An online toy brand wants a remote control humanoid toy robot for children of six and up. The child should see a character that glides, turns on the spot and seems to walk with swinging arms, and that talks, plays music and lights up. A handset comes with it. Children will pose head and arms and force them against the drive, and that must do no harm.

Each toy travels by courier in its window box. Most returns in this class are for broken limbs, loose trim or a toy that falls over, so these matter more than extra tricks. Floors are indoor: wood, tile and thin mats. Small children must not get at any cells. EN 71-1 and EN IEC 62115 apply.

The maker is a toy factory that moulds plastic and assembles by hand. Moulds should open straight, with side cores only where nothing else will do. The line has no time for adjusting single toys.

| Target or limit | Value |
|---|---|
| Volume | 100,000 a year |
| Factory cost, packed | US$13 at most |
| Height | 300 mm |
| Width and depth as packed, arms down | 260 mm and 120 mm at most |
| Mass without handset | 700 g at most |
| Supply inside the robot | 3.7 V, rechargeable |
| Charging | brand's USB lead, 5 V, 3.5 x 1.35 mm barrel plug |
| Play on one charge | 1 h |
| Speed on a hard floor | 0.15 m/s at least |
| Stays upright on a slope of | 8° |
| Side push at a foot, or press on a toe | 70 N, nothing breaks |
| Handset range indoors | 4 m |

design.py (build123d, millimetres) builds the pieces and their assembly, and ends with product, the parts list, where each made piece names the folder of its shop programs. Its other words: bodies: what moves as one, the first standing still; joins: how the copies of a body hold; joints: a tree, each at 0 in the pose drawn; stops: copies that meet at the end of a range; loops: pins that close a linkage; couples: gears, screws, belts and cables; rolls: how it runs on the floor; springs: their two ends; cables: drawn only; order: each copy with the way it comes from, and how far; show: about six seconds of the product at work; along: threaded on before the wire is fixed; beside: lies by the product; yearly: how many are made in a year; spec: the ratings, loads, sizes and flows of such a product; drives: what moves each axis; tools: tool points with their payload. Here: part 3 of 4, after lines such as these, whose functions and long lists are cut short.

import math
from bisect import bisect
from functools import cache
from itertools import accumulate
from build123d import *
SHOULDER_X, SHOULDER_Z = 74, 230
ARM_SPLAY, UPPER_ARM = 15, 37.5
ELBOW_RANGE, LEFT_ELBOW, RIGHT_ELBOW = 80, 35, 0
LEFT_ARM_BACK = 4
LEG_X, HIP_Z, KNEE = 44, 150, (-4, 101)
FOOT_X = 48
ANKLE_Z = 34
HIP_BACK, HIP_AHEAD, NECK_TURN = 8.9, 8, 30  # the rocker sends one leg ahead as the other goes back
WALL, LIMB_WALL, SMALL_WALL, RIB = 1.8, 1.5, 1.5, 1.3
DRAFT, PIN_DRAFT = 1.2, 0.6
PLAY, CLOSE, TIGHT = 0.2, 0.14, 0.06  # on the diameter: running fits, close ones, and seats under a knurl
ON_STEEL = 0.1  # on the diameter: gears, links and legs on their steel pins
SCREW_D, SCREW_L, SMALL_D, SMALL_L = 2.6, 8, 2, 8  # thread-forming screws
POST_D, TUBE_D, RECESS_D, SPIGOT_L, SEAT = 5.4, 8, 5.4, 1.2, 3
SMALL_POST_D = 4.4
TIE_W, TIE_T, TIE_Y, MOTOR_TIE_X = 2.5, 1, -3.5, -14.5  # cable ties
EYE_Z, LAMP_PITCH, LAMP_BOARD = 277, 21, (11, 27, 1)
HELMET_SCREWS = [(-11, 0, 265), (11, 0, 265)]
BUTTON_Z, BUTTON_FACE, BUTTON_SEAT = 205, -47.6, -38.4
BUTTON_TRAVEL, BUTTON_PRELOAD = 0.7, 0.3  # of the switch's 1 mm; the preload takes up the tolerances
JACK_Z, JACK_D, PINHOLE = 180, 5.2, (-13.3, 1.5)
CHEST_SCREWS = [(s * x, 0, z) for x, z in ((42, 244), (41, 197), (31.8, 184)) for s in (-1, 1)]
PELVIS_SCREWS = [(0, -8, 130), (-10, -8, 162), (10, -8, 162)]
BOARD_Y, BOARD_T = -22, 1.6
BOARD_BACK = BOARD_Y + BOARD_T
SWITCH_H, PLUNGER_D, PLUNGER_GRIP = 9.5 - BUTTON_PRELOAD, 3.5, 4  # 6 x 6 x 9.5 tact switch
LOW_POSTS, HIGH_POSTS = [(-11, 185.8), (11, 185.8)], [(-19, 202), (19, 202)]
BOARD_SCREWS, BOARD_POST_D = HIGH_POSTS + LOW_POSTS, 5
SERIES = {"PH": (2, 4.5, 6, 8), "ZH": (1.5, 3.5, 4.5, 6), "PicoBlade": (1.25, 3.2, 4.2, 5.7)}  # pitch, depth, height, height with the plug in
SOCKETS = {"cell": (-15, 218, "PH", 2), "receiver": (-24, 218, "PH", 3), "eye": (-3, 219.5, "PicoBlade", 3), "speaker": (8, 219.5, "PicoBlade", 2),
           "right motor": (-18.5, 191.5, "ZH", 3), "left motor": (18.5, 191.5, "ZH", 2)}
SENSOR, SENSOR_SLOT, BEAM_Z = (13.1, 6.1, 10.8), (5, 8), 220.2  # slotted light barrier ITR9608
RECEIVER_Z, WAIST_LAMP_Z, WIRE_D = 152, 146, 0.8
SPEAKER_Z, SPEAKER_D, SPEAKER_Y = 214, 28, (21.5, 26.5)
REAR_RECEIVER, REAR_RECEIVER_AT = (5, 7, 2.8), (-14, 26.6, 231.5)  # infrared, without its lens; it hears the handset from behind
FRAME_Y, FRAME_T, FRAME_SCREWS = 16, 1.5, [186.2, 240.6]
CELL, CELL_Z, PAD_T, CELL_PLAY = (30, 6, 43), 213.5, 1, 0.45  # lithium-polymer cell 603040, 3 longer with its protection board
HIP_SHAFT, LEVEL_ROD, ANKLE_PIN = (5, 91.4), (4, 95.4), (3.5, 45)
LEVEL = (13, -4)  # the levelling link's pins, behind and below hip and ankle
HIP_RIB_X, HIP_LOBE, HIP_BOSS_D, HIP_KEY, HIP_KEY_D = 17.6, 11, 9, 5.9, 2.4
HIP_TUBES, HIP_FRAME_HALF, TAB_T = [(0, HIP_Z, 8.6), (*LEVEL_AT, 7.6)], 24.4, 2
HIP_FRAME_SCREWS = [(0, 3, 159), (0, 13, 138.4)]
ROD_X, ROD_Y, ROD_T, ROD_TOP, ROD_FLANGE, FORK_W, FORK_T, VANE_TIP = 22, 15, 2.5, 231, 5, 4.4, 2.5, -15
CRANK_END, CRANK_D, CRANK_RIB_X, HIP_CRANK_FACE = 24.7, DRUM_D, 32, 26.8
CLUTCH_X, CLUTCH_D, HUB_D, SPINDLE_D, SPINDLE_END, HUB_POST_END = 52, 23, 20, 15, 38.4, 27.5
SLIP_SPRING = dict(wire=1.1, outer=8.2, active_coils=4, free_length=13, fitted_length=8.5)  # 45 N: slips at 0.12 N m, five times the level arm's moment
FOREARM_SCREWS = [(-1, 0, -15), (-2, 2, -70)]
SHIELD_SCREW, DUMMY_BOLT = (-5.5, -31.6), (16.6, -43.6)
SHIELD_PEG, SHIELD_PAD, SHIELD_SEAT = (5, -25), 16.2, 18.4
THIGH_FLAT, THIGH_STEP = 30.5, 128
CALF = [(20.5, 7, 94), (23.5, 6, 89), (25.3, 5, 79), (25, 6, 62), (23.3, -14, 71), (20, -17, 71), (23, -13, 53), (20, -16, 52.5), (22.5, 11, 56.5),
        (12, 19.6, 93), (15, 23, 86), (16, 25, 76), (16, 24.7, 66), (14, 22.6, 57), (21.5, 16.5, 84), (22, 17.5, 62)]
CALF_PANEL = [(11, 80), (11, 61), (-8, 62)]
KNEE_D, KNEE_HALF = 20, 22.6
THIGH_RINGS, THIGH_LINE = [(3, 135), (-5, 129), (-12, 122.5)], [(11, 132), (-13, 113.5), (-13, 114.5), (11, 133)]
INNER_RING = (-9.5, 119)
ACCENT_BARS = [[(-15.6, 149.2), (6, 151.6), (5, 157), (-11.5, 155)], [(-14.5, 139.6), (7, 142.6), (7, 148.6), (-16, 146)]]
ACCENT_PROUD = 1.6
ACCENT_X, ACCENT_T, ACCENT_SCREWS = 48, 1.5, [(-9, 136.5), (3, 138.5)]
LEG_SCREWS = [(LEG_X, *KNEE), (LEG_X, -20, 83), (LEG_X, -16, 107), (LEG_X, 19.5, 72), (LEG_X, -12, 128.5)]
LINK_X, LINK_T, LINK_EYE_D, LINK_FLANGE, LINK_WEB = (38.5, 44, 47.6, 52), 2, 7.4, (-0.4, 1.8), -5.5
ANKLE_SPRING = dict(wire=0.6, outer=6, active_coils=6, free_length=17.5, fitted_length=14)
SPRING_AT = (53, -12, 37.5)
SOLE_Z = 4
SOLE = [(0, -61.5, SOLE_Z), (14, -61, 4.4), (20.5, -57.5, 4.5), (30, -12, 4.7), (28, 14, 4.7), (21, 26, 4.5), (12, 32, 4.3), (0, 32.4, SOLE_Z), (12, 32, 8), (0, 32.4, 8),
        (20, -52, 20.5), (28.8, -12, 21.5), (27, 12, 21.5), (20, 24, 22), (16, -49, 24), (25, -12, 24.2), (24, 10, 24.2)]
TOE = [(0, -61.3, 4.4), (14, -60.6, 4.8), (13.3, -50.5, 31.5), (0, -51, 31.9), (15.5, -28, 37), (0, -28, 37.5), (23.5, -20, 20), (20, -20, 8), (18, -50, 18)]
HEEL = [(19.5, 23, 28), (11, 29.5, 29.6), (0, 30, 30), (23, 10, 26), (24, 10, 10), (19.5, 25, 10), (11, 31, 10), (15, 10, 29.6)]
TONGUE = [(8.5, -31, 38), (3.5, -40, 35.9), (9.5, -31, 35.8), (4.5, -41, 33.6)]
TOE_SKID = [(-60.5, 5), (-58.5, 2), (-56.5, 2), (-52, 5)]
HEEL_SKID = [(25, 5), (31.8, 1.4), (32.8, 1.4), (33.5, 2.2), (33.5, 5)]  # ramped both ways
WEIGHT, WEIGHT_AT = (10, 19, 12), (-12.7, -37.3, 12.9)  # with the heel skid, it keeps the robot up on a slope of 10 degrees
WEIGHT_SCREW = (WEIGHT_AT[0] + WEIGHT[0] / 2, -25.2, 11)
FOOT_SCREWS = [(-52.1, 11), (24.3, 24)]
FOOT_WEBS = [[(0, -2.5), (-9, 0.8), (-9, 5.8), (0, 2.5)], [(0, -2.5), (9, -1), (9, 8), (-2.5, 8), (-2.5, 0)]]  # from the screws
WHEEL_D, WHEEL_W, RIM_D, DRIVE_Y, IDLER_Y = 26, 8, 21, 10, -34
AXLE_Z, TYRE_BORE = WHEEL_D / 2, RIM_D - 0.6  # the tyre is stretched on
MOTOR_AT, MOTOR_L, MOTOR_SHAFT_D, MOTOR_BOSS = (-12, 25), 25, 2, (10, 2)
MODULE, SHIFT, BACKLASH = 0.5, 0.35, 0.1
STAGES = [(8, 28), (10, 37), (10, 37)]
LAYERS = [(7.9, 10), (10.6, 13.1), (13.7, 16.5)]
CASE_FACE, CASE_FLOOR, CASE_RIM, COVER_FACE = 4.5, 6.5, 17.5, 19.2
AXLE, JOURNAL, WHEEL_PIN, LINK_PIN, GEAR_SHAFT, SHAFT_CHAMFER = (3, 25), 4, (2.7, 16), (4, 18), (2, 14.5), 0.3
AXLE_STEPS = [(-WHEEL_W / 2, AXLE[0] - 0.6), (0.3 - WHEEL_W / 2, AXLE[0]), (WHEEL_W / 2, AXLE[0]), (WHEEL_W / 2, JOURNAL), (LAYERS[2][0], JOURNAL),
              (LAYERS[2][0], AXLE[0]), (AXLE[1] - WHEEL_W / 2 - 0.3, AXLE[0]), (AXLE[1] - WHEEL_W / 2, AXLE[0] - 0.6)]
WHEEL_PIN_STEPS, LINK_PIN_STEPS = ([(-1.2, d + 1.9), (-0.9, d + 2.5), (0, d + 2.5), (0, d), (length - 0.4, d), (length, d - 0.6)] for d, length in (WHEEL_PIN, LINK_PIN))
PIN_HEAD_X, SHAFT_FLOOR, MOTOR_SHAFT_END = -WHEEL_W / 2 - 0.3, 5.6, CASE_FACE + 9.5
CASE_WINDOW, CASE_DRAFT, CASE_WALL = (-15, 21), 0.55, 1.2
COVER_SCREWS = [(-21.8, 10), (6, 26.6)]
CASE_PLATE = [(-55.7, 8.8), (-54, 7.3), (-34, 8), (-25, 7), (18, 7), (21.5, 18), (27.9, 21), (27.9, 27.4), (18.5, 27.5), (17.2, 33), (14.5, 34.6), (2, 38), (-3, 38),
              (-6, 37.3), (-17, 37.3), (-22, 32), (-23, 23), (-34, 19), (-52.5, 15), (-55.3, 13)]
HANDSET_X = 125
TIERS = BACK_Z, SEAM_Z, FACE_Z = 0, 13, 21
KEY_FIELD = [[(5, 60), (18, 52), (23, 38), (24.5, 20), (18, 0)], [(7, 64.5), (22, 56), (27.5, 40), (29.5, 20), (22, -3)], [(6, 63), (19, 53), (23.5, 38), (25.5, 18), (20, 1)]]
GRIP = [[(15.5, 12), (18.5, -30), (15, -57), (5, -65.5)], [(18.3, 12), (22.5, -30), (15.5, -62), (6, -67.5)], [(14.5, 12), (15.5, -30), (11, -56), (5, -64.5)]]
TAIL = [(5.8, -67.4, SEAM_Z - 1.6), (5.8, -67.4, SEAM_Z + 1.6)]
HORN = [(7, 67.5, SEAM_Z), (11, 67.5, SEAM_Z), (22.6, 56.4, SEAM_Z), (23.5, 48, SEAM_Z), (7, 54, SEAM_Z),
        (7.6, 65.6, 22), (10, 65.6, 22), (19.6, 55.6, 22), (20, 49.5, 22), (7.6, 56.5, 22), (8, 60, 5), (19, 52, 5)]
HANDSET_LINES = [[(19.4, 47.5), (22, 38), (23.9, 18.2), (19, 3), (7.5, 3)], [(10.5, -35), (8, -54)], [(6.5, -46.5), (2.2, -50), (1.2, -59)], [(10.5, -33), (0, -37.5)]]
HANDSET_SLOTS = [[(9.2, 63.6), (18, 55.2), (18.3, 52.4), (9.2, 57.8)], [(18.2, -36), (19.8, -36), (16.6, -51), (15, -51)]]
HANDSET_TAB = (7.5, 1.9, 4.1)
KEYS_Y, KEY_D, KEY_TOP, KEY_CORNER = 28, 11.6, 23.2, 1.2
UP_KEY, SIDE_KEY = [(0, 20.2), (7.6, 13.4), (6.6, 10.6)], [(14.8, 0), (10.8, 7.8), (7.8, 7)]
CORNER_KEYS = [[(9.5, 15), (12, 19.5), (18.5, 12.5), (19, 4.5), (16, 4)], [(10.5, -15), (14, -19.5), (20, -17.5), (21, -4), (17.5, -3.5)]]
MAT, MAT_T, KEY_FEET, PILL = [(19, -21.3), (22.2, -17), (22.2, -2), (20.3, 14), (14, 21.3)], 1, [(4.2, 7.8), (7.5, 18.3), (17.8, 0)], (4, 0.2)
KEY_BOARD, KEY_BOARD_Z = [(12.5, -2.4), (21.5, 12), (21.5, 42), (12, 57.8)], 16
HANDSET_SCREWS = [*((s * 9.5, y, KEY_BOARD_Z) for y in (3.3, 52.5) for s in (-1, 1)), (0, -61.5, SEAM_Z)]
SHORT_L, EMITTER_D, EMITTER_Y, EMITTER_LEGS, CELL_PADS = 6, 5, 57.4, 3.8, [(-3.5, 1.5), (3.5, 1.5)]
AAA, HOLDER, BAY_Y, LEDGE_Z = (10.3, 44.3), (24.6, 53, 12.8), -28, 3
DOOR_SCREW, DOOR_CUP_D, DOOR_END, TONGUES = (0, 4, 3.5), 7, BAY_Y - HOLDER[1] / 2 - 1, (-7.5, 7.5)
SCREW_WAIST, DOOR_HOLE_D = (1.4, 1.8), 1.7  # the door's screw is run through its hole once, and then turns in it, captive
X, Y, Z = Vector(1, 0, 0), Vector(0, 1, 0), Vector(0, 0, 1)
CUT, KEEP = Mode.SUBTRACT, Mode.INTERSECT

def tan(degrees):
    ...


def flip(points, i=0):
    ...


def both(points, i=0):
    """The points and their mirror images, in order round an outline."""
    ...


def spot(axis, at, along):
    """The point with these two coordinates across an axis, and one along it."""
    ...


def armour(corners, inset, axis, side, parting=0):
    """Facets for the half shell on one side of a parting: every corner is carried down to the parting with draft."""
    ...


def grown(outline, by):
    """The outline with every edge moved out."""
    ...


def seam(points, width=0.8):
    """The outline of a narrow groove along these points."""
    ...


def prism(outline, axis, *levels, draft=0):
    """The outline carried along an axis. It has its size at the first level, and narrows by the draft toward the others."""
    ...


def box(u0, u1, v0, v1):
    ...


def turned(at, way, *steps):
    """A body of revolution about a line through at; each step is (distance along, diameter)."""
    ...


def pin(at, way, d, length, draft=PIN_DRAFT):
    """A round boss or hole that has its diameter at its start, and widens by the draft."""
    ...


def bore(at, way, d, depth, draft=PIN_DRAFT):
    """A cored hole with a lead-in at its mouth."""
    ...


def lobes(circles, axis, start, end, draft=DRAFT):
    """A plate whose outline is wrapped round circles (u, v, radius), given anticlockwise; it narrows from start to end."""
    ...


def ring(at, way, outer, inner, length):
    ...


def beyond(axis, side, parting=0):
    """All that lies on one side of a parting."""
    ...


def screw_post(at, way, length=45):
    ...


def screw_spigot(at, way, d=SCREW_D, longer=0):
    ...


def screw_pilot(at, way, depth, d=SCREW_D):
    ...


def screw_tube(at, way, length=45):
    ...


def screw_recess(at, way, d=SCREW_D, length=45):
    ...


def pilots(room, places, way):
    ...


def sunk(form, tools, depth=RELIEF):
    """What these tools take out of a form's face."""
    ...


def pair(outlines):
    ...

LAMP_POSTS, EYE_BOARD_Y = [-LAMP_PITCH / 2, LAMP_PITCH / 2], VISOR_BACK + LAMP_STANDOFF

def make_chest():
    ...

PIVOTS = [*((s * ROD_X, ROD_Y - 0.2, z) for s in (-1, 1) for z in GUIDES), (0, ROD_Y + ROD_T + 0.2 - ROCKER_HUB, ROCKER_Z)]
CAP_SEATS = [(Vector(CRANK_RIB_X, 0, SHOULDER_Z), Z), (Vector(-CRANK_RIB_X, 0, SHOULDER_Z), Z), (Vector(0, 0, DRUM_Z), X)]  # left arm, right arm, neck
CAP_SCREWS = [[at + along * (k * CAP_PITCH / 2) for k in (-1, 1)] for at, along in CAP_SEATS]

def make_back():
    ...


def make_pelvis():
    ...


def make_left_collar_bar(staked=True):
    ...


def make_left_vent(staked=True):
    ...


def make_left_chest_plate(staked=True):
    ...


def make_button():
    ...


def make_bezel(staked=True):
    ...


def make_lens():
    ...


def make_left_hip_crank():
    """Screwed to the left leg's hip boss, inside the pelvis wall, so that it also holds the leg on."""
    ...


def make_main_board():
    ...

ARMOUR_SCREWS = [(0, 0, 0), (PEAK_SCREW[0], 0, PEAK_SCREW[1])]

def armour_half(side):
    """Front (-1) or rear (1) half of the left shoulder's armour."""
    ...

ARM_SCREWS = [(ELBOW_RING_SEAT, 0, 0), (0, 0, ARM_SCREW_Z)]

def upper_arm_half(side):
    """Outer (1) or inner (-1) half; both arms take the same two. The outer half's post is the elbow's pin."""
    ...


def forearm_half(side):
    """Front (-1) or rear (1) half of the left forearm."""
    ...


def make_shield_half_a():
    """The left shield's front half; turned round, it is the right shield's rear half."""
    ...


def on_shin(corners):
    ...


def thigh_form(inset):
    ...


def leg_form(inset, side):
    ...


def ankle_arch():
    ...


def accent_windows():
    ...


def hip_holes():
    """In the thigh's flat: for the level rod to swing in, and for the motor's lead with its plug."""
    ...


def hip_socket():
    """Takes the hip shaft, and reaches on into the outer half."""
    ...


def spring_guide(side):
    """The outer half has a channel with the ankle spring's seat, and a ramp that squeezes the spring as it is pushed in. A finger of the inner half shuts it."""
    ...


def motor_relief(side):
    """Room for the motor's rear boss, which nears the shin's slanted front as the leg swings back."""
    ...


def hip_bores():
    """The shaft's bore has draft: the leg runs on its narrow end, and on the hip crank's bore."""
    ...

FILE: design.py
@cache
def leg_half(side):
    """Outer (1) or inner (-1) half of the left leg: thigh and shin in one."""
    way = X * side
    ankle = Vector(FOOT_X + side * (COVER_FACE + 0.2), 0, ANKLE_Z)
    with BuildPart() as room:
        add([leg_form(LIMB_WALL, side), motor_relief(side)])
        add([(screw_post if side > 0 else screw_tube)(at, X) for at in LEG_SCREWS], mode=CUT)
        add([pin(ankle, way, 6.6, 12), spring_guide(side)], mode=CUT)
        if side > 0:
            add([pin((ACCENT_X + ACCENT_T, *at), X, SMALL_POST_D, 16) for at in ACCENT_SCREWS], mode=CUT)
        else:
            add([hip_socket(), pin((HIP_CRANK_FACE + 10.5, 0, HIP_Z - HIP_LOBE), -X, POST_D, 8)], mode=CUT)
            add(prism(box(-0.6, 0.6, THIGH_STEP + 2, HIP_Z + 15), "x", LEG_X, THIGH_FLAT, draft=-0.55), mode=CUT)  # ties the socket to the thigh's dome and flat
            _, y, z = LEG_SCREWS[3]
            add(prism(box(y, y + 8, z - 2.8, z + 2.8), "x", LEG_X, LEG_X - 25, draft=-PIN_DRAFT), mode=CUT)  # joins a screw's tube to the calf
    with BuildPart() as half:
        add(leg_form(0, side))
        add(sunk(lambda inset: armour(on_shin(both(CALF)), inset, "x", side, LEG_X), [prism(CALF_PANEL, "x", LEG_X + side * 12, LEG_X + side * 32)], 0.5), mode=CUT)
        if side > 0:
            marks = [*(ring((LEG_X + 8, y, z), X, 4.8, 3, 16) for y, z in THIGH_RINGS), prism(THIGH_LINE, "x", LEG_X + 8, LEG_X + 25)]
            add(sunk(thigh_form, marks), mode=CUT)
            add(ring((LEG_X + KNEE_HALF - 0.5, *KNEE), X, 8.4, 7, 1), mode=CUT)
        else:
            add(sunk(thigh_form, [ring((LEG_X - 8, *INNER_RING), -X, 4.8, 3, 16)]), mode=CUT)
            add(lobes([(0, HIP_Z - k * HIP_LOBE, HIP_BOSS_D / 2) for k in (0, 1)], "x", THIGH_FLAT + 0.5, HIP_CRANK_FACE, PIN_DRAFT))
        add([beyond("x", -side, LEG_X), room.part, ankle_arch()], mode=CUT)
        add(bore(ankle, way, ANKLE_PIN[0] + ON_STEEL, ANKLE_PIN[1] / 2 + 0.2 - COVER_FACE, 0), mode=CUT)
        if side > 0:
            add([screw_spigot(at, X) for at in LEG_SCREWS])
            add([*pilots(leg_form(LIMB_WALL, side), LEG_SCREWS, X), *accent_windows()], mode=CUT)
            add([bore((ACCENT_X + ACCENT_T, *at), X, 0.8 * SMALL_D + 0.05, 9) for at in ACCENT_SCREWS], mode=CUT)
        else:
            add([shape & beyond("x", 1, LEG_X - 1) for shape in (hip_socket(), spring_guide(side))])
            add([*(screw_recess(at, X) for at in LEG_SCREWS), *hip_holes(), *hip_bores()], mode=CUT)
    return half.part


def accent_room():
    return [prism(grown(bar, -1.2), "x", ACCENT_X - 1, 66, draft=PIN_DRAFT) & thigh_form(0) for bar in ACCENT_BARS]


@cache
def make_left_hip_accent():
    with BuildPart() as accent:
        add([prism(bar, "x", ACCENT_X + 1, 68, draft=PIN_DRAFT) & thigh_form(-ACCENT_PROUD) for bar in ACCENT_BARS])
        base = [(-14, 133.6), (7, 135), (15, 142), (15, 149.5), (12, 154), (5.4, 157.4), (-11.8, 155.3), (-16, 149.4), (-16.6, 145)]  # it keeps the level rod in
        add(prism(base, "x", ACCENT_X, ACCENT_X + ACCENT_T, draft=DRAFT))
        add(accent_room(), mode=CUT)
        add([pin((ACCENT_X, *at), X, SMALL_D + 0.3, ACCENT_T, 0) for at in ACCENT_SCREWS], mode=CUT)
    return accent.part


@cache
def make_left_levelling_link():
    """A T section in glass-filled nylon: it buckles at 500 N, which is 110 N on the toe."""
    top_in, _, top_out, low_out = (x - LINK_X[1] for x in LINK_X)
    length, r = HIP_Z - ANKLE_Z, LINK_EYE_D / 2
    with BuildPart() as link:
        add(prism(box(*LINK_FLANGE, 0, length), "x", 0, top_in, low_out, draft=0.55))
        add(prism([(0, 0), (low_out, 0), (top_out, length), (top_in, length), (0, 12)], "y", -3, 3), mode=KEEP)
        add(prism([(1, 0), (1, length), (1 - r, length), (LINK_WEB, length - 25), (LINK_WEB, 25), (1 - r, 0)], "x", 0, LINK_T, draft=DRAFT))
        add([pin((0, 0, z), X * math.copysign(1, x), 2 * r, abs(x), -PIN_DRAFT) for x, z in ((low_out, 0), (top_in, length), (top_out, length))])
        add([bore((x, 0, 0), X * s, LINK_PIN[0] + ON_STEEL, low_out / 2, 0) for x, s in ((0, 1), (low_out, -1))], mode=CUT)
        add(bore((top_in, 0, length), X, LEVEL_ROD[0] + ON_STEEL, top_out - top_in + 1, 0), mode=CUT)
    return link.part


# ================================================================ foot
def swung(corners, degrees, about=ANKLE_Z):
    c, s = math.cos(math.radians(degrees)), math.sin(math.radians(degrees))
    return [(x, y * c - (z - about) * s, about + y * s + (z - about) * c) for x, y, z in corners]


@cache
def foot_form(inset, side):
    with BuildPart() as form:
        add([armour(both(c), inset, "x", side) for c in (SOLE, TOE, HEEL)])
    return form.part


def foot_openings(side):
    """For the shin to swing in, and for the wheels and the gear case."""
    shin = [(15, -31, 38), (13, -28.5, 48), (15, -31, 33), (22.8, -22, 30), (22.8, -22, 23), (25, -15, 21), (25, -15, 40), (25, 8, 21), (25, 8, 40), (15, 23, 33), (15, 22, 44)]
    swept = [p for a in (-HIP_AHEAD, HIP_BACK) for p in swung(both(shin), a)]
    half = WHEEL_W / 2 + 0.6
    cuts = [armour(swept, -0.7, "x", side), *(pin((0, y, AXLE_Z), X * side, WHEEL_D + 1.6, half, -DRAFT) for y in (DRIVE_Y, IDLER_Y))]
    return cuts + [prism(box(*CASE_WINDOW, 0, SOLE_Z + 4), "x", 0, COVER_FACE + 0.5, draft=PIN_DRAFT)] * (side > 0)


def foot_screws(hand):
    """They go in from the inner side, and their posts carry the gear case's eyes."""
    return [(CASE_FACE if hand > 0 else CASE_FLOOR, y, z) for y, z in FOOT_SCREWS]


def weight_pocket():
    """A frame on the sole, tied to the toe's screw boss, with a rib behind; a washer-head screw clamps the weight in it."""
    (w, d, h), (x, y, z) = WEIGHT, WEIGHT_AT
    inside = box(y - d / 2 - 0.3, y + d / 2 + 0.3, z - h / 2 - 0.15, z + h / 2 + 0.15)
    (y0, _), _, (y1, z1), _ = grown(inside, 1.1)
    post_y, post_z = FOOT_SCREWS[0]
    outline = [(y0, SOLE_Z), (y1, SOLE_Z), (y1, z1), (y0, z1), (y0, post_z + 1.5), (post_y + 2, post_z + 1.5), (post_y + 2, post_z - 1.5), (y0, post_z - 1.5)]
    frame = prism(outline, "x", x + w / 2 - 0.3, -35, draft=-PIN_DRAFT).fuse(screw_post(WEIGHT_SCREW, -X, 25)) - prism(inside, "x", x - w / 2, x + w, draft=-PIN_DRAFT)
    return frame.cut(*(prism(box(y - d / 2 - 0.3, y + d / 2 + 0.3, *span), "x", x - w / 2, -36, draft=PIN_DRAFT) for span in ((z - h / 2 - 0.15, z - 0.6), (z + 0.6, z + h / 2 + 0.15))))


def motor_stops():
    """Ribs behind the motor's end cap keep it in its cradle."""
    y, z = MOTOR_AT
    return [prism(box(y + k - 0.6, y + k + 0.6, SOLE_Z, z - 7.2), "x", CASE_FACE - MOTOR_L - 0.1, -35, draft=-PIN_DRAFT) for k in (-2.5, 2.5)]

@cache
def foot_half(side, hand):
    """The half on the +x or -x side of the left (hand 1) or right (-1) foot. Both feet take the same gearbox."""
    way, outer = X * hand, side == hand
    eye = CASE_FLOOR - CASE_FACE
    bosses = [screw_post(Vector(at) + way * eye, way) if outer else screw_tube(at, way) for at in foot_screws(hand)]
    with BuildPart() as room:
        add(foot_form(LIMB_WALL, side))
        add(bosses, mode=CUT)
        if side < 0:
            add([weight_pocket(), *motor_stops()], mode=CUT)
        if not outer:  # webs tie the tubes to toe and heel
            add([prism([(y + u, z + w) for u, w in web], "x", x, x + side * 40, draft=-PIN_DRAFT) for (x, y, z), web in zip(foot_screws(hand), FOOT_WEBS)], mode=CUT)
    with BuildPart() as half:
        add([foot_form(0, side), armour(both(TONGUE), 0, "x", side)])
        if outer:
            add([prism(skid, "x", 0, side * 9, draft=DRAFT) for skid in (TOE_SKID, HEEL_SKID)])
        add([beyond("x", -side), room.part], mode=CUT)
        add(foot_openings(side), mode=CUT)
        if side < 0:
            add([boss & beyond("x", 1, -1) for boss in bosses])
            add(bore(WEIGHT_SCREW, -X, 0.8 * SCREW_D, 15), mode=CUT)
        if outer:
            add([screw_spigot(at, way, SMALL_D, eye) for at in foot_screws(hand)])
            add([screw_pilot(at, way, min(abs(side * 14.5 - at[0]), 15), SMALL_D) for at in foot_screws(hand)], mode=CUT)
        else:
            add([screw_recess(at, way, SMALL_D) for at in foot_screws(hand)], mode=CUT)
    return half.part


# ---------------------------------------------------------------- the wheel drive
def between(a, ra, b, rb):
    """The point at these distances from a and b, to the right of the line from a to b."""
    d = math.dist(a, b)
    turn = math.atan2(b[1] - a[1], b[0] - a[0]) - math.acos((d * d + ra * ra - rb * rb) / (2 * d * ra))
    return a[0] + ra * math.cos(turn), a[1] + ra * math.sin(turn)


CENTRES = [MODULE * sum(stage) / 2 for stage in STAGES]
RATIO = math.prod(wheel / pinion for pinion, wheel in STAGES)
SECOND_SHAFT = (DRIVE_Y - CENTRES[2] * math.cos(math.radians(10)), AXLE_Z + CENTRES[2] * math.sin(math.radians(10)))
SHAFTS = [MOTOR_AT, between(MOTOR_AT, CENTRES[0], SECOND_SHAFT, CENTRES[1]), SECOND_SHAFT, (DRIVE_Y, AXLE_Z)]
CHAMBER = [(*SHAFTS[3], 9.9), (*SHAFTS[0], 3.6), (*SHAFTS[1], 7.7), (*SHAFTS[2], 9.9)]
LINK_AT = (LEVEL[0], ANKLE_Z + LEVEL[1])
PINS = [((IDLER_Y, AXLE_Z), WHEEL_PIN), (LINK_AT, LINK_PIN)]


def gear_turns():
    """The angle at which each of the four gears stands, so that a tooth lies in a gap at every mesh."""
    turns = [0]
    for (pinion, wheel), a, b in zip(STAGES, SHAFTS, SHAFTS[1:]):
        line = math.degrees(math.atan2(b[1] - a[1], b[0] - a[0]))
        turns.append(line + 180 + 180 / wheel - (turns[-1] - line) * pinion / wheel)
    return turns


def teeth(count, x0, x1):
    """An involute spur gear about x, 20 degrees; pinions are shifted out and wheels in."""
    shift, pitch = SHIFT if count < 17 else -SHIFT, MODULE * count / 2
    base, root = pitch * math.cos(math.radians(20)), pitch + MODULE * (shift - 1.25)
    tip = pitch + MODULE * (shift + (0.85 if count < 17 else 1))
    involute = lambda r: math.tan(a := math.acos(min(base / r, 1))) - a
    half = lambda r: (MODULE * (math.pi / 2 + 2 * shift * tan(20)) - BACKLASH / 2) / (2 * pitch) + involute(pitch) - involute(r)
    radii = [max(base, root) + (tip - max(base, root)) * t for t in (0, 0.4, 1)]
    edges = []
    for k in range(count):
        at = lambda r, s, n=k: Vector(x0, r * math.cos(n * math.tau / count + s * half(r)), r * math.sin(n * math.tau / count + s * half(r)))
        edges += [Edge.make_three_point_arc(*(at(r, -1) for r in radii)), Edge.make_line(at(tip, -1), at(tip, 1)), Edge.make_three_point_arc(*(at(r, 1) for r in radii[::-1]))]
        gap = [at(radii[0], 1), *([at(root, 1), at(root, -1, k + 1)] if root < base else []), at(radii[0], -1, k + 1)]
        edges += [Edge.make_line(p, q) for p, q in zip(gap, gap[1:])]
    return Solid.extrude(Face(Wire(edges)), X * (x1 - x0))


@cache
def make_pinion():
    """Its bore is blind: it is pressed on until the shaft's tip meets the floor."""
    start = LAYERS[0][0] - 0.8
    with BuildPart() as pinion:
        add(teeth(STAGES[0][0], start, MOTOR_SHAFT_END + 1))
        add(turned((0, 0, 0), X, (start, MOTOR_SHAFT_D + 0.2), (start + 0.4, MOTOR_SHAFT_D - TIGHT), (MOTOR_SHAFT_END, MOTOR_SHAFT_D - TIGHT)), mode=CUT)
    return pinion.part


@cache
def cluster_gear(stage):
    """The wheel of one stage with the pinion of the next."""
    with BuildPart() as gear:
        add([teeth(STAGES[stage][1], *LAYERS[stage]), teeth(STAGES[stage + 1][0], LAYERS[stage][1], LAYERS[stage + 1][1] + 0.1)])
        add(bore((LAYERS[stage][0], 0, 0), X, GEAR_SHAFT[0] + ON_STEEL, 8, 0), mode=CUT)
    return gear.part


@cache
def make_output_gear():
    with BuildPart() as gear:
        add(teeth(STAGES[2][1], *LAYERS[2]))
        add(bore((LAYERS[2][0], 0, 0), X, AXLE[0] - TIGHT, 4, 0), mode=CUT)
    return gear.part


def motor_outline(x0, x1, more, draft=0):
    """A 130 motor is 20 across its round and 15 across its flats."""
    length = abs(x1 - x0)
    with BuildPart() as can:
        add(pin((x0, 0, 0), X * math.copysign(1, x1 - x0), 20 + 2 * more, length, -draft))
        add(prism(box(-7.5 - more, 7.5 + more, -20, 20), "x", x0, x1, draft=draft), mode=KEEP)
    return can.part


def gear_chamber(more, start, end, draft):
    return lobes([(y, z, r + more) for y, z, r in CHAMBER], "x", start, end, draft)


@cache
def make_gear_case():
    """Both headed pins and both gear shafts are pushed home on the floors of blind holes. The shafts have no play, so each mesh keeps a contact ratio over 1.1."""
    at_motor, at_ankle = Pos(0, *MOTOR_AT), (0, ANKLE_Z)
    _, seat_y, seat_z = SPRING_AT
    with BuildPart() as case:
        add(prism(CASE_PLATE, "x", CASE_FACE, CASE_FLOOR, draft=DRAFT))
        add(gear_chamber(CASE_WALL, CASE_FACE, CASE_RIM, CASE_DRAFT))
        add([pin((CASE_RIM, *at), -X, SMALL_POST_D, 12) for at in COVER_SCREWS])
        add([pin((PIN_HEAD_X + length + 1.5, *at), -X, d + 3.3, PIN_HEAD_X + length + 1 - CASE_FACE) for at, (d, length) in PINS])
        add([lobes([(*a, 0.7), (*b, 0.7)], "x", CASE_RIM - 3, CASE_FACE + 1, -PIN_DRAFT) for a, b in ((at_ankle, LINK_AT), (at_ankle, SHAFTS[2]), (LINK_AT, SHAFTS[3]))])
        add(gear_chamber(0, CASE_FLOOR, CASE_RIM + 1, -CASE_DRAFT), mode=CUT)
        add([pin((CASE_RIM, *at_ankle), -X, ANKLE_PIN[0] + 2.8, 12), pin((-COVER_FACE, *at_ankle), X, ANKLE_PIN[0] + 2.5, COVER_FACE + CASE_FACE)])
        add([pin((LAYERS[k][0] - 0.2, *SHAFTS[k + 1]), -X, 4.4, LAYERS[k][0] - CASE_FLOOR) for k in (0, 1)])
        add(pin((LAYERS[2][0] - 0.2, *SHAFTS[3]), -X, JOURNAL + 3.2, 7.5) - pin((LAYERS[1][0] - 0.2, *SHAFTS[2]), X, 2 * CHAMBER[3][2] + 1.6, 4))
        add(motor_outline(CASE_FACE, CASE_FACE - 15, 1.6, CASE_DRAFT).moved(at_motor))
        add(lobes([(*at_ankle, 1), (*MOTOR_AT, 1)], "x", CASE_FACE, CASE_FACE - 15, PIN_DRAFT))
        add(prism(box(seat_y - 4, seat_y + 4, seat_z - 1.9, seat_z), "x", CASE_FACE, CASE_FACE - 15, CASE_FACE + 5, draft=0.55))  # the ankle spring's seat
        add(motor_outline(CASE_FACE, CASE_FACE - 16, CLOSE / 2, -PIN_DRAFT).moved(at_motor), mode=CUT)
        add([bore((CASE_FACE, *MOTOR_AT), X, 6.05, 2.1, 0), bore((LAYERS[2][0] - 0.2, *SHAFTS[3]), -X, JOURNAL + ON_STEEL, 10, 0)], mode=CUT)
        add(turned((LAYERS[2][0] - 0.2, *SHAFTS[3]), -X, (0, JOURNAL + 0.8), (1.3, JOURNAL + ON_STEEL)), mode=CUT)
        add([turned((CASE_FACE, *at), X, (-0.1, d + 0.6), (0.3, d - 0.01), (2.3, d - TIGHT), (PIN_HEAD_X + length - CASE_FACE, d - TIGHT)) for at, (d, length) in PINS], mode=CUT)
        add([bore((LAYERS[k][0] - 0.2, *SHAFTS[k + 1]), -X, GEAR_SHAFT[0], LAYERS[k][0] - 0.2 - SHAFT_FLOOR, 0) for k in (0, 1)], mode=CUT)
        add(turned((0, *at_ankle), X, (-COVER_FACE - 1, ANKLE_PIN[0] + 0.45), (CASE_FACE, ANKLE_PIN[0] + 0.05), (CASE_RIM + 1, ANKLE_PIN[0] + 0.3)), mode=CUT)
        add([bore((CASE_RIM, *at), -X, 0.8 * SMALL_D, 10) for at in COVER_SCREWS], mode=CUT)
        add([bore((CASE_FACE, *at), X, SMALL_POST_D + PLAY, 3, 0) for at in FOOT_SCREWS], mode=CUT)
    return case.part


@cache
def make_gear_cover():
    """Bosses on both faces give the axle 3.6 of bearing, and each gear shaft 2.7 or more."""
    faces = [LAYERS[1][1] + 0.3, LAYERS[2][1] + 0.3, LAYERS[2][1] + 0.3]
    floors = [SHAFT_FLOOR + GEAR_SHAFT[1] + 0.3] * 2 + [AXLE[1] - WHEEL_W / 2 + 0.6]
    bores = [GEAR_SHAFT[0] + 0.02] * 2 + [AXLE[0] + ON_STEEL]
    with BuildPart() as cover:
        add(gear_chamber(CASE_WALL - 0.1, CASE_RIM, COVER_FACE, DRAFT))
        add([lobes([(*at, r), (*SHAFTS[k], 4)], "x", CASE_RIM, COVER_FACE) for at, r, k in zip([*COVER_SCREWS, (0, ANKLE_Z)], (2.9, 2.9, ANKLE_PIN[0] / 2 + 1.4), (1, 2, 2))])
        for face, floor, d, at in zip(faces, floors, bores, SHAFTS[1:]):
            add([pin((face, *at), X, d + 2.4, CASE_RIM - face + 0.5), pin((floor + 1.2, *at), -X, d + 2.4, floor + 1.7 - COVER_FACE)])
            add(bore((face, *at), X, d, floor - face, 0), mode=CUT)
        add([bore((COVER_FACE, *at), -X, d, 2, 0) for at, d in zip([*COVER_SCREWS, (0, ANKLE_Z)], (SMALL_D + 0.3, SMALL_D + 0.3, ANKLE_PIN[0] + 0.05))], mode=CUT)
    return cover.part


def tyre_key():
    """The corners of this hexagon stand out of the rim, and key the tyre."""
    corners = [((RIM_D / 2 + 1) * math.sin(k * math.pi / 3 + math.pi / 6), (RIM_D / 2 + 1) * math.cos(k * math.pi / 3 + math.pi / 6)) for k in range(6)]
    return prism(corners, "x", 0, -1, 1, draft=5)


@cache
def make_wheel():
    half = WHEEL_W / 2
    with BuildPart() as wheel:
        add(turned((0, 0, 0), X, (-half, RIM_D - 0.8), (0.4 - half, RIM_D - 0.1), (0, RIM_D), (half - 0.4, RIM_D - 0.1), (half, RIM_D - 0.8)))
        add(tyre_key())
        add([pin((s, 0, 0), X * s, RIM_D - 3.4, half, DRAFT) - pin((s, 0, 0), X * s, 6.4, half, -DRAFT) for s in (-1, 1)], mode=CUT)
        add(bore((half, 0, 0), -X, AXLE[0] - TIGHT, WHEEL_W, 0), mode=CUT)
    return wheel.part


@cache
def make_tyre():
    half = WHEEL_W / 2 - 0.4
    with BuildPart() as tyre:
        with BuildSketch() as profile:
            with Locations((0, TYRE_BORE / 2)):
                Rectangle(2 * half, (WHEEL_D - TYRE_BORE) / 2, align=(Align.CENTER, Align.MIN))
                fillet(profile.vertices().group_by(Axis.Y)[-1], 1)
        revolve(axis=Axis.X)
        add(tyre_key(), mode=CUT)
    return tyre.part


def shaft(size):
    d, length = size
    with BuildPart() as wire:
        Cylinder(d / 2, length)
        chamfer(wire.edges().filter_by(GeomType.CIRCLE), SHAFT_CHAMFER)
    return wire.part


@cache
def make_axle():
    """The ends of its journal are the shoulders that wheel and output gear are pressed against."""
    with BuildPart() as axle:
        add(turned((0, 0, 0), Z, *AXLE_STEPS))
    return axle.part


@cache
def make_wheel_pin():
    """Carries the idler wheel."""
    with BuildPart() as headed:
        add(turned((0, 0, 0), Z, *WHEEL_PIN_STEPS))
    return headed.part


@cache
def make_link_pin():
    """Carries the levelling link's lower eye."""
    with BuildPart() as headed:
        add(turned((0, 0, 0), Z, *LINK_PIN_STEPS))
    return headed.part


@cache
def make_toe_weight():
    with BuildPart() as weight:
        Box(*WEIGHT)
    return weight.part


def spring(size):
    with BuildPart() as coil:
        with BuildSketch():
            Circle(size["outer"] / 2)
            Circle(size["outer"] / 2 - size["wire"], mode=CUT)
        extrude(amount=size["fitted_length"])
    return coil.part


# ================================================================ handset
KEYS = [both(UP_KEY), flip(both(UP_KEY), 1), *pair([both(SIDE_KEY, 1), *CORNER_KEYS])]
KEY_PLACES = [(0, KEYS_Y), *((sum(x for x, _ in key) / len(key), KEYS_Y + sum(y for _, y in key) / len(key)) for key in KEYS)]
MAT_Z, KEY_BOARD_TOP = FACE_Z - SMALL_WALL, KEY_BOARD_Z + BOARD_T


@cache
def handset_form(inset, side):
    field, grip = ([(x, y, z) for z, outline in zip(TIERS, tiers) for x, y in outline] for tiers in (KEY_FIELD, GRIP))
    with BuildPart() as form:
        add([armour(corners, inset, "z", side, SEAM_Z) for corners in (both(field), both(grip + TAIL), HORN, flip(HORN))])
    return form.part


def keys(more, start, end):
    """Forward, back, left and right round the stop key; in the corners, walk, dance, music and sound."""
    with BuildPart() as caps:
        with BuildSketch(Plane((0, KEYS_Y, start))) as outlines:
            for key in KEYS:
                Polygon(*grown(key, more), align=None)
            fillet(outlines.vertices(), KEY_CORNER + more)
            Circle(KEY_D / 2 + more)
        extrude(amount=end - start)
    return caps.solids()


def emitter_hole():
    return pin((0, EMITTER_Y + 2, SEAM_Z), Y, EMITTER_D + PLAY, 9, 0)


def bay(more, start, end, draft=0):
    """The battery holder's outline."""
    w, length, _ = HOLDER
    return prism(grown(box(-w / 2, w / 2, BAY_Y - length / 2, BAY_Y + length / 2), more), "z", start, end, draft=draft)


@cache
def make_handset_top():
    form = lambda inset: handset_form(inset, 1)
    posts = [Vector(at) + Z * BOARD_T * (at[2] == KEY_BOARD_Z) for at in HANDSET_SCREWS]
    cradle = [prism(box(-25, 25, y - 0.55, y + 0.55), "z", SEAM_Z, FACE_Z, draft=-0.55) - bay(PLAY, SEAM_Z - 1, LEDGE_Z + HOLDER[2]) for y in (BAY_Y - 16, BAY_Y + 16)]
    with BuildPart() as room:
        add(form(SMALL_WALL))
        add([*(screw_post(at, Z) for at in posts), *cradle], mode=CUT)
    with BuildPart() as top:
        add(form(0))
        for outline in [*pair([*map(seam, HANDSET_LINES), *HANDSET_SLOTS]), box(-HANDSET_TAB[0], *HANDSET_TAB)]:
            add(sunk(form, [prism(outline, "z", SEAM_Z + 1, KEY_TOP)], 0.4), mode=CUT)
        add([beyond("z", -1, SEAM_Z), room.part, emitter_hole(), *keys(0.3, MAT_Z - 0.5, KEY_TOP)], mode=CUT)
        add([screw_spigot(at, Z, SMALL_D, post.Z - at[2]) for at, post in zip(HANDSET_SCREWS, posts)])
        add([screw_pilot(at, Z, SHORT_L - SEAT + 0.7, SMALL_D) for at in HANDSET_SCREWS], mode=CUT)
    return top.part


def door_form(more):
    x, y, z = DOOR_SCREW
    plate = prism(grown(box(-HOLDER[0] / 2 - 1, HOLDER[0] / 2 + 1, DOOR_END, BAY_Y + HOLDER[1] / 2), more), "z", BACK_Z, SMALL_WALL)
    ear = prism(box(x - DOOR_CUP_D / 2 + 0.5 - more, x + DOOR_CUP_D / 2 - 0.5 + more, BAY_Y, y), "z", BACK_Z, SMALL_WALL)
    return plate.fuse(ear, pin((x, y, BACK_Z), Z, DOOR_CUP_D + 2 * more, z, -PIN_DRAFT))


@cache
def make_handset_bottom():
    """The battery holder lies open side down in a fence, over the opening that the door covers."""
    x, y, z = DOOR_SCREW
    tubes = [screw_tube(at, Z, at[2] - 1) for at in HANDSET_SCREWS]
    with BuildPart() as room:
        add(handset_form(SMALL_WALL, -1))
        add([*tubes, bay(2.4, LEDGE_Z, BACK_Z, -DRAFT), bay(PLAY + 1.1, LEDGE_Z + 3, LEDGE_Z, -DRAFT) - bay(PLAY, LEDGE_Z, LEDGE_Z + 4, -DRAFT)], mode=CUT)
        add(turned((x, y, BACK_Z), Z, (0, DOOR_CUP_D + 2.9), (z + 1.2, DOOR_CUP_D + 2.8), (z + 1.2, SMALL_POST_D + 0.1), (z + SHORT_L + 0.4, SMALL_POST_D)), mode=CUT)
    with BuildPart() as bottom:
        add(handset_form(0, -1))
        add([beyond("z", 1, SEAM_Z), room.part, emitter_hole()], mode=CUT)
        add([tube & beyond("z", 1, SEAM_Z - 1) for tube in tubes])
        add([door_form(PLAY), prism(box(-HOLDER[0] / 2 + 1, HOLDER[0] / 2 - 1, BAY_Y - 24.5, BAY_Y + 24.5), "z", 1, LEDGE_Z + 1)], mode=CUT)
        add([prism(box(k - 2.3, k + 2.3, DOOR_END - 2.6, DOOR_END + 5.5), "z", SMALL_WALL, LEDGE_Z + 4) for k in TONGUES], mode=CUT)
        add([*(screw_recess(at, Z, SMALL_D) for at in HANDSET_SCREWS), bore(DOOR_SCREW, Z, 0.8 * SMALL_D, SHORT_L - 0.8)], mode=CUT)
    return bottom.part


@cache
def make_battery_door():
    """Two tongues hook over the shell's floor, and a captive screw keeps small children from the cells."""
    x, y, z = DOOR_SCREW
    with BuildPart() as door:
        add(door_form(0))
        add([prism(box(k - 2, k + 2, DOOR_END - 2, DOOR_END + 2), "z", SMALL_WALL, LEDGE_Z - 0.3) for k in TONGUES])
        add(turned((x, y, BACK_Z), Z, (0, 4.5), (z - SMALL_WALL, 4.4), (z - SMALL_WALL, DOOR_HOLE_D), (z, DOOR_HOLE_D)), mode=CUT)
    return door.part


@cache
def make_keypad():
    """A silicone mat that stands on feet; a carbon-printed pill under each key goes 0.7 down to the board. The mat is the keys' spring"""
    under = MAT_Z - MAT_T
    with BuildPart() as keypad:
        add(prism([(x, KEYS_Y + y) for x, y in both(MAT)], "z", under, MAT_Z))
        add(keys(0, MAT_Z, KEY_TOP))
        chamfer(keypad.edges().group_by(Axis.Z)[-1], 0.5)
        add([pin((x, y, under), -Z, *PILL, 0) for x, y in KEY_PLACES])
        add([pin((x, KEYS_Y + y, KEY_BOARD_TOP), Z, 2, under - KEY_BOARD_TOP, 5) for x, y in both(both(KEY_FEET, 1))])
    return keypad.part


@cache
def make_key_board():
    with BuildPart() as board:
        with BuildSketch():
            Polygon(*both(KEY_BOARD), align=None)
            with Locations([at[:2] for at in HANDSET_SCREWS[:4]]):
                Circle((SMALL_POST_D + PLAY) / 2, mode=CUT)
        extrude(amount=BOARD_T)
    return board.part


# ================================================================ pieces that share a function, and their mirror images
def mirrored(piece):
    with BuildPart() as other:
        add(piece)
        mirror(about=Plane.YZ, mode=Mode.REPLACE)
    return other.part


def make_right_collar_bar():
    return mirrored(make_left_collar_bar())


def make_right_vent():
    return mirrored(make_left_vent())


def make_right_chest_plate():
    return mirrored(make_left_chest_plate())


def make_right_hip_crank():
    return mirrored(make_left_hip_crank())


def make_right_hip_accent():
    return mirrored(make_left_hip_accent())


def make_right_levelling_link():
    return mirrored(make_left_levelling_link())


def make_left_armour_front():
    return armour_half(-1)


def make_right_armour_front():
    return mirrored(armour_half(-1))


def make_left_armour_rear():
    return armour_half(1)


def make_right_armour_rear():
    return mirrored(armour_half(1))


def make_left_forearm_front():
    return forearm_half(-1)


def make_right_forearm_front():
    return mirrored(forearm_half(-1))


def make_left_forearm_rear():
    return forearm_half(1)


def make_right_forearm_rear():
    return mirrored(forearm_half(1))


def make_left_leg_outer():
    return leg_half(1)


def make_right_leg_outer():
    return mirrored(leg_half(1))


def make_left_leg_inner():
    return leg_half(-1)


def make_right_leg_inner():
    return mirrored(leg_half(-1))


def make_shield_half_b():
    return mirrored(make_shield_half_a())


def make_upper_arm_outer():
    return upper_arm_half(1)


def make_upper_arm_inner():
    return upper_arm_half(-1)


def make_left_foot_outer():
    return foot_half(1, 1)


def make_left_foot_inner():
    return foot_half(-1, 1)


def make_right_foot_outer():
    return foot_half(-1, -1)


def make_right_foot_inner():
    return foot_half(1, -1)


def make_first_gear():
    return cluster_gear(0)


def make_second_gear():
    return cluster_gear(1)


def make_hip_shaft():
    return shaft(HIP_SHAFT)


def make_level_rod():
    return shaft(LEVEL_ROD)


def make_ankle_pin():
    return shaft(ANKLE_PIN)


def make_gear_shaft():
    return shaft(GEAR_SHAFT)


def make_ankle_spring():
    return spring(ANKLE_SPRING)


def make_slip_spring():
    return spring(SLIP_SPRING)


# ================================================================ bought parts
def tapping_screw(d, length, washer=0):
    head, high = round(1.9 * d, 1), 0.83 * d
    with BuildPart() as screw:
        add(turned((0, 0, 0), Z, (-length, 0.2 * d), (0.8 * d - length, d), (0, d), (0, washer or head), (0.5, washer or head), (0.55, head - 0.01), (0.58 * high, head), (high, 0.68 * head)))
        add([prism(box(-a, a, -b, b), "z", high, high / 2, draft=8) for a, b in ((d / 2, 0.3), (0.3, d / 2))], mode=CUT)
    return screw.part


def captive_screw():
    """Under its head it is waisted to below the thread's root."""
    d, length = SCREW_WAIST
    with BuildPart() as screw:
        add(tapping_screw(SMALL_D, SHORT_L))
        add(ring((0, 0, 0), -Z, SMALL_D + 1, d, length), mode=CUT)
    return screw.part


def o_ring(size):
    with BuildPart() as seal:
        Torus((size[0] + size[1]) / 2, size[1] / 2)
    return seal.part


MOTOR_TAGS = [(CASE_FACE - MOTOR_L + 2, y, 10) for y in (-3, 3)]


def make_motor():
    """Size 130: can 20 x 15 x 25, front boss 6 x 1.6, rear boss 10 x 2, shaft 2 x 9.5."""
    with BuildPart() as motor:
        add([motor_outline(CASE_FACE, CASE_FACE - MOTOR_L, 0), pin((CASE_FACE, 0, 0), X, 6, 1.6, 0), pin((CASE_FACE - MOTOR_L, 0, 0), -X, *MOTOR_BOSS, 0)])
        add([prism(box(x - 0.2, x + 0.2, y - 0.9, y + 0.9), "z", z + 0.6, 8) for x, y, z in MOTOR_TAGS])
        add(pin((CASE_FACE + 2, 0, 0), -X, MOTOR_SHAFT_D + 0.04, MOTOR_L, 0), mode=CUT)
    return motor.part


def make_motor_shaft():
    with BuildPart() as rotor:
        add(turned((MOTOR_SHAFT_END, 0, 0), -X, (0, MOTOR_SHAFT_D - 0.4), (0.2, MOTOR_SHAFT_D), (MOTOR_L + 7.4, MOTOR_SHAFT_D)))
    return rotor.part


def make_post_tie():
    """A cable tie round a screw post, with the lead under it."""
    loop = lambda r: lobes([(0, 0, r), (-WIRE_D - 0.1, 0, r)], "y", TIE_Y, TIE_Y - TIE_W, 0)
    r = POST_D / 2 + 0.05
    with BuildPart() as tie:
        add([loop(r + TIE_T), prism(box(-2.2, 2.2, -r - 3.5, -r - 0.2), "y", TIE_Y + 1, TIE_Y - TIE_W - 1)])
        add(loop(r), mode=CUT)
    return tie.part


def make_motor_tie():
    """A cable tie round the motor's can, with both leads under it."""
    loop = lambda more: [motor_outline(MOTOR_TIE_X, MOTOR_TIE_X - TIE_W, more).moved(Pos(0, 0, up)) for up in (0, WIRE_D + 0.1)]
    with BuildPart() as tie:
        add([*loop(TIE_T), prism(box(-2.2, 2.2, -13.5, -10.2), "x", MOTOR_TIE_X + 1, MOTOR_TIE_X - TIE_W - 1)])
        add(loop(0), mode=CUT)
    return tie.part


def block(w, d, h, radius):
    with BuildPart() as part:
        Box(w, d, h)
        fillet(part.edges().filter_by(Axis.Z), radius)
    return part.part


def make_speaker():
    front, back = SPEAKER_Y[::-1]
    with BuildPart() as speaker:
        add(turned((0, 0, 0), Y, (back, 14), (back + 2, 14), (front - 2.2, SPEAKER_D - 4), (front - 2, SPEAKER_D), (front, SPEAKER_D), (front, SPEAKER_D - 3), (front - 1.2, 9), (front - 0.6, 0)))
    return speaker.part


def make_receiver():
    """Infrared receiver; its lens looks toward +y. Its three legs, cut short for the lead, are not drawn"""
    w, h, d = REAR_RECEIVER
    with BuildPart() as receiver:
        add([prism(box(-w / 2, w / 2, -h / 2, h / 2), "y", -d, 0), Solid.make_sphere(2, Plane((0, 0, 0), z_dir=Y), angle1=0)])
    return receiver.part


def make_switch():
    with BuildPart() as switch:
        Box(6, 6, 3.5, align=(Align.CENTER, Align.CENTER, Align.MIN))
        add(turned((0, 0, 0), Z, (1.5 - BUTTON_TRAVEL, 4.6), (2.5, 4.6), (2.5, 3.6), (3.5, 3.6)), mode=CUT)
    return switch.part


def make_switch_plunger():
    with BuildPart() as plunger:
        add(turned((0, 0, 0), Z, (1.5, 4.5), (2.5, 4.5), (2.5, PLUNGER_D), (SWITCH_H, PLUNGER_D)))
    return plunger.part


def make_jack():
    """DC socket for a 3.5 x 1.35 barrel plug. Its three flat lugs, which stand in slots of the board, are not drawn"""
    with BuildPart() as jack:
        add(turned((0, 0, 0), Z, (0, 6.8), (9, 6.8), (9, JACK_D - PLAY), (12.7, JACK_D - PLAY), (13, JACK_D - 0.7)))
        add(ring((0, 0, 4), Z, 3.8, 1.3, 9), mode=CUT)
        add(pin((0, 0, 12), Z, 3, 2, 0), mode=CUT)
    return jack.part


def connector(lead_name):
    """Half the width and depth of a lead's socket, its height, and its height with the plug in."""
    _, _, series, poles = SOCKETS[lead_name]
    pitch, depth, height, mated = SERIES[series]
    return (poles - 1) * pitch / 2 + depth / 2 - 0.25, depth / 2, height, mated


def make_socket(lead_name):
    """Upright; the slot keys the plug."""
    w, d, height, _ = connector(lead_name)
    with BuildPart() as socket:
        add(prism(box(-w, w, -d, d), "z", 0, height))
        add([prism(box(0.5 - w, w - 0.5, 0.5 - d, d - 0.5), "z", 1.5, height), prism(box(-0.6, 0.6, 0, 3), "z", 2.5, height)], mode=CUT)
    return socket.part


def make_plug(lead_name):
    w, d, _, top = connector(lead_name)
    with BuildPart() as plug:
        add([prism(box(0.48 - w, w - 0.48, 0.48 - d, d - 0.48), "z", 1.5, top), prism(box(-0.5, 0.5, 0, d), "z", 2.7, top), prism(box(-w, w, 0.48 - d, d - 0.48), "z", top - 1, top)])
    return plug.part


def make_hip_sensor():
    w, d, h = SENSOR
    with BuildPart() as sensor:
        Box(w, d, h, align=(Align.CENTER, Align.CENTER, Align.MIN))
        with Locations((0, 0, h)):
            Box(SENSOR_SLOT[0], d, SENSOR_SLOT[1], align=(Align.CENTER, Align.CENTER, Align.MAX), mode=CUT)
    return sensor.part


def make_emitter():
    """5 mm LED, with its legs bent up to the board."""
    r, rise = EMITTER_D / 2, KEY_BOARD_Z - SEAM_Z
    with BuildPart() as lamp:
        add([turned((0, 0, 0), Y, (0, 5.8), (1, 5.8), (1, EMITTER_D), (8.6 - r, EMITTER_D)), Solid.make_sphere(r, Plane((0, 8.6 - r, 0), z_dir=Y), angle1=0)])
        leg = [(0, -0.25), (0, 0.25), (0.25 - EMITTER_LEGS, 0.25), (0.25 - EMITTER_LEGS, rise), (-0.25 - EMITTER_LEGS, rise), (-0.25 - EMITTER_LEGS, -0.25)]
        add([prism(leg, "x", x - 0.25, x + 0.25) for x in (-1.27, 1.27)])
    return lamp.part


def cell_place(s):
    """Of an AAA cell in its holder, at its minus end. At the leads' end, plus lies on the side of the red lead and of the board's plus pad."""
    return facing((-s * (AAA[0] / 2 + 0.55), -s * (AAA[1] / 2 - 2), HOLDER[2] / 2), Y * s)


def make_battery_holder():
    """For two AAA cells, open side down; each has a conical spring behind it and an eyelet ahead."""
    w, length, h = HOLDER
    with BuildPart() as holder:
        Box(w, length, h, align=(Align.CENTER, Align.CENTER, Align.MIN))
        Box(w - 2.4, length - 3, h - 1.1, align=(Align.CENTER, Align.CENTER, Align.MIN), mode=CUT)
        Box(0.8, length - 3, h, align=(Align.CENTER, Align.CENTER, Align.MIN))
        add([turned((0, 0, 0), Z, *steps).moved(cell_place(s)) for s in (-1, 1) for steps in (((-5, 7), (0, 4)), ((AAA[1], 4), (AAA[1] + 1, 4)))])
    return holder.part


def make_aaa_cell():
    d, length = AAA
    with BuildPart() as cell:
        add(turned((0, 0, 0), Z, (0, d - 0.8), (0.5, d), (length - 1.7, d), (length - 1.2, d - 0.8), (length - 1.2, 3.7), (length, 3.7)))
    return cell.part


# ================================================================ where things stand
def facing(at, way):
    """The place of a piece whose z points that way."""
    return Plane(Vector(at), x_dir=X if abs(way.X) < 0.9 else Y, z_dir=way).location


def driven(at, way, seat=0):
    """The place of a screw that goes in that way."""
    return facing(Vector(at) - way * seat, -way)


HANDS = (1, -1)  # left, right
TURN = {1: Rot(0, 0, 0), -1: Rot(0, 0, 180)}  # for pieces that serve both sides
SWUNG = {1: Rot(LEFT_ARM_BACK, 0, 0), -1: Rot(0, 0, 0)}
SHOULDER = {s: Pos(s * SHOULDER_X, 0, SHOULDER_Z) * SWUNG[s] for s in HANDS}
ARM = {s: SHOULDER[s] * Rot(0, -s * ARM_SPLAY, 0) * Pos(0, 0, -UPPER_ARM) for s in HANDS}
BEND = {1: LEFT_ELBOW, -1: RIGHT_ELBOW}
FORE = {s: ARM[s] * Rot(-BEND[s], 0, 0) for s in HANDS}
FOOT = {s: Pos(s * FOOT_X, 0, 0) for s in HANDS}
ON_SHOULDERS, ON_HIPS = Pos(0, 0, SHOULDER_Z), Pos(0, 0, HIP_Z)
MAIN_BOARD = facing((0, BOARD_BACK, BUTTON_Z), -Y)
EYE_BOARD = facing((0, EYE_BOARD_Y + LAMP_BOARD[2], EYE_Z), -Y)
ON_BOARD = {name: facing((x, BOARD_Y, z), -Y) for name, (x, z, _, _) in SOCKETS.items()}
CAPS = [Plane(at, x_dir=Y.cross(along), z_dir=along).location for at, along in CAP_SEATS]
HANDSET = Pos(HANDSET_X, 0, 0)
IN_BAY = HANDSET * Pos(0, BAY_Y, LEDGE_Z)
CELL_Y = FRAME_Y - FRAME_T - PAD_T - CELL[1] / 2

POST_TIES = [Pos(HELMET_SCREWS[1]), Pos(spot("y", LOW_POSTS[1], 0)) * Rot(0, 180, 0), Pos(spot("y", LOW_POSTS[0], 0))]  # the visor's lead, then the left and the right motor's


def sided(point, s):
    return Vector(s * point[0], point[1], point[2])


def gear_place(s, k):
    return FOOT[s] * Pos(0, *SHAFTS[k]) * Rot(gear_turns()[k], 0, 0)


# Screws by the joint that they close: the body that they belong to, and their places.
SHELL_SCREWS = {
    "helmet": ("head", [driven(at, -Y, SEAT) for at in HELMET_SCREWS]),
    "chest": ("torso", [driven(at, -Y, SEAT) for at in CHEST_SCREWS]),
    "pelvis": ("torso", [driven(at, -Y, SEAT) for at in PELVIS_SCREWS]),
    "frame": ("torso", [driven((0, FRAME_Y, z), Y, FRAME_T) for z in FRAME_SCREWS]),
    "hip frame": ("torso", [driven(at, Y, TAB_T) for at in HIP_FRAME_SCREWS]),
}
SMALL_SCREWS = {
    "eye": ("head", [driven((0, EYE_BOARD_Y, EYE_Z + z), -Y, LAMP_BOARD[2]) for z in LAMP_POSTS]),
    **{f"cap {k}": ("torso", [driven(at, Y, SEAT) for at in posts]) for k, posts in enumerate(CAP_SCREWS, 1)},
    "board": ("torso", [driven((x, BOARD_Y, z), Y) for x, z in BOARD_SCREWS]),
}
WASHER_SCREWS = {"rods": ("torso", [driven(at, Y) for at in PIVOTS[:4]]), "rocker": ("torso", [driven(PIVOTS[4], Y)])}
SHORT_SCREWS = {"handset": ("torso", [HANDSET * driven(at, Z, SEAT) for at in HANDSET_SCREWS])}
SIDES = {1: "left", -1: "right"}
for s, side in SIDES.items():
    SHELL_SCREWS |= {
        f"{side} armour": (f"{side} arm", [SHOULDER[s] * driven(sided(at, s), -Y, SEAT) for at in ARMOUR_SCREWS]),
        f"{side} upper arm": (f"{side} arm", [ARM[s] * TURN[s] * driven(at, X, SEAT) for at in ARM_SCREWS]),
        f"{side} forearm": (f"{side} forearm", [FORE[s] * driven(sided(FOREARM_SCREWS[0], s), -Y, SEAT)]),
        f"{side} leg": (f"{side} leg", [driven(sided(at, s), X * s, SEAT) for at in LEG_SCREWS]),
        f"{side} hip": (f"{side} leg", [driven((s * CRANK_END, 0, HIP_Z - HIP_LOBE), X * s)]),
    }
    SMALL_SCREWS |= {
        f"{side} hand": (f"{side} forearm", [FORE[s] * driven(sided(FOREARM_SCREWS[1], s), -Y, SEAT)]),
        f"{side} front shield": (f"{side} forearm", [FORE[s] * driven((s * SHIELD_SCREW[0], -SHIELD_SEAT, SHIELD_SCREW[1]), Y)]),
        f"{side} rear shield": (f"{side} forearm", [FORE[s] * driven((s * SHIELD_SCREW[0], SHIELD_SEAT, SHIELD_SCREW[1]), -Y)]),
        f"{side} accent": (f"{side} leg", [driven((s * ACCENT_X, *at), X * s) for at in ACCENT_SCREWS]),
        f"{side} foot": (f"{side} foot", [FOOT[s] * driven(at, X * s, SEAT) for at in foot_screws(s)]),
        f"{side} gearbox": (f"{side} foot", [FOOT[s] * driven((COVER_FACE, *at), -X) for at in COVER_SCREWS]),
    }
    WASHER_SCREWS[f"{side} clutch"] = (f"{side} arm", [driven((s * HUB_POST_END, 0, SHOULDER_Z), X * s)])
    WASHER_SCREWS[f"{side} weight"] = (f"{side} foot", [FOOT[s] * driven(WEIGHT_SCREW, -X)])

if __name__ == "__main__":
    screw, small_screw, washer_screw = tapping_screw(SCREW_D, SCREW_L), tapping_screw(SMALL_D, SMALL_L), tapping_screw(SCREW_D, SCREW_L, washer=8)
    short_screw = tapping_screw(SMALL_D, SHORT_L)
    wheels = [FOOT[s] * Pos(0, y, AXLE_Z) for s in HANDS for y in (DRIVE_Y, IDLER_Y)]
    assembly = Compound(children=[
        Pos() * make_back(),  # Back-1
        Pos() * make_chest(),  # Chest-1
        Pos() * make_pelvis(),  # Pelvis-1
        Pos() * make_left_collar_bar(),  # Left collar bar-1
        Pos() * make_right_collar_bar(),  # Right collar bar-1
        Pos() * make_left_vent(),  # Left vent-1
        Pos() * make_right_vent(),  # Right vent-1
        Pos() * make_left_chest_plate(),  # Left chest plate-1
        Pos() * make_right_chest_plate(),  # Right chest plate-1
        Pos() * make_button(),  # Button-1
        Pos() * make_bezel(),  # Bezel-1
        Pos() * make_lens(),  # Lens-1
        MAIN_BOARD * make_main_board(),  # Main board-1
        facing((0, BOARD_Y, BUTTON_Z), -Y) * make_switch(),  # Switch-1
        facing((0, BOARD_Y, BUTTON_Z), -Y) * make_switch_plunger(),  # Switch plunger-1
        facing((0, BOARD_Y, JACK_Z), -Y) * make_jack(),  # Charging socket-1
        facing((ROD_X, BOARD_BACK, BEAM_Z), Y) * make_hip_sensor(),  # Hip sensor-1
        ON_BOARD["cell"] * make_socket("cell"),  # Cell socket-1
        ON_BOARD["cell"] * make_plug("cell"),  # Cell plug-1
        ON_BOARD["receiver"] * make_socket("receiver"),  # Receiver socket-1
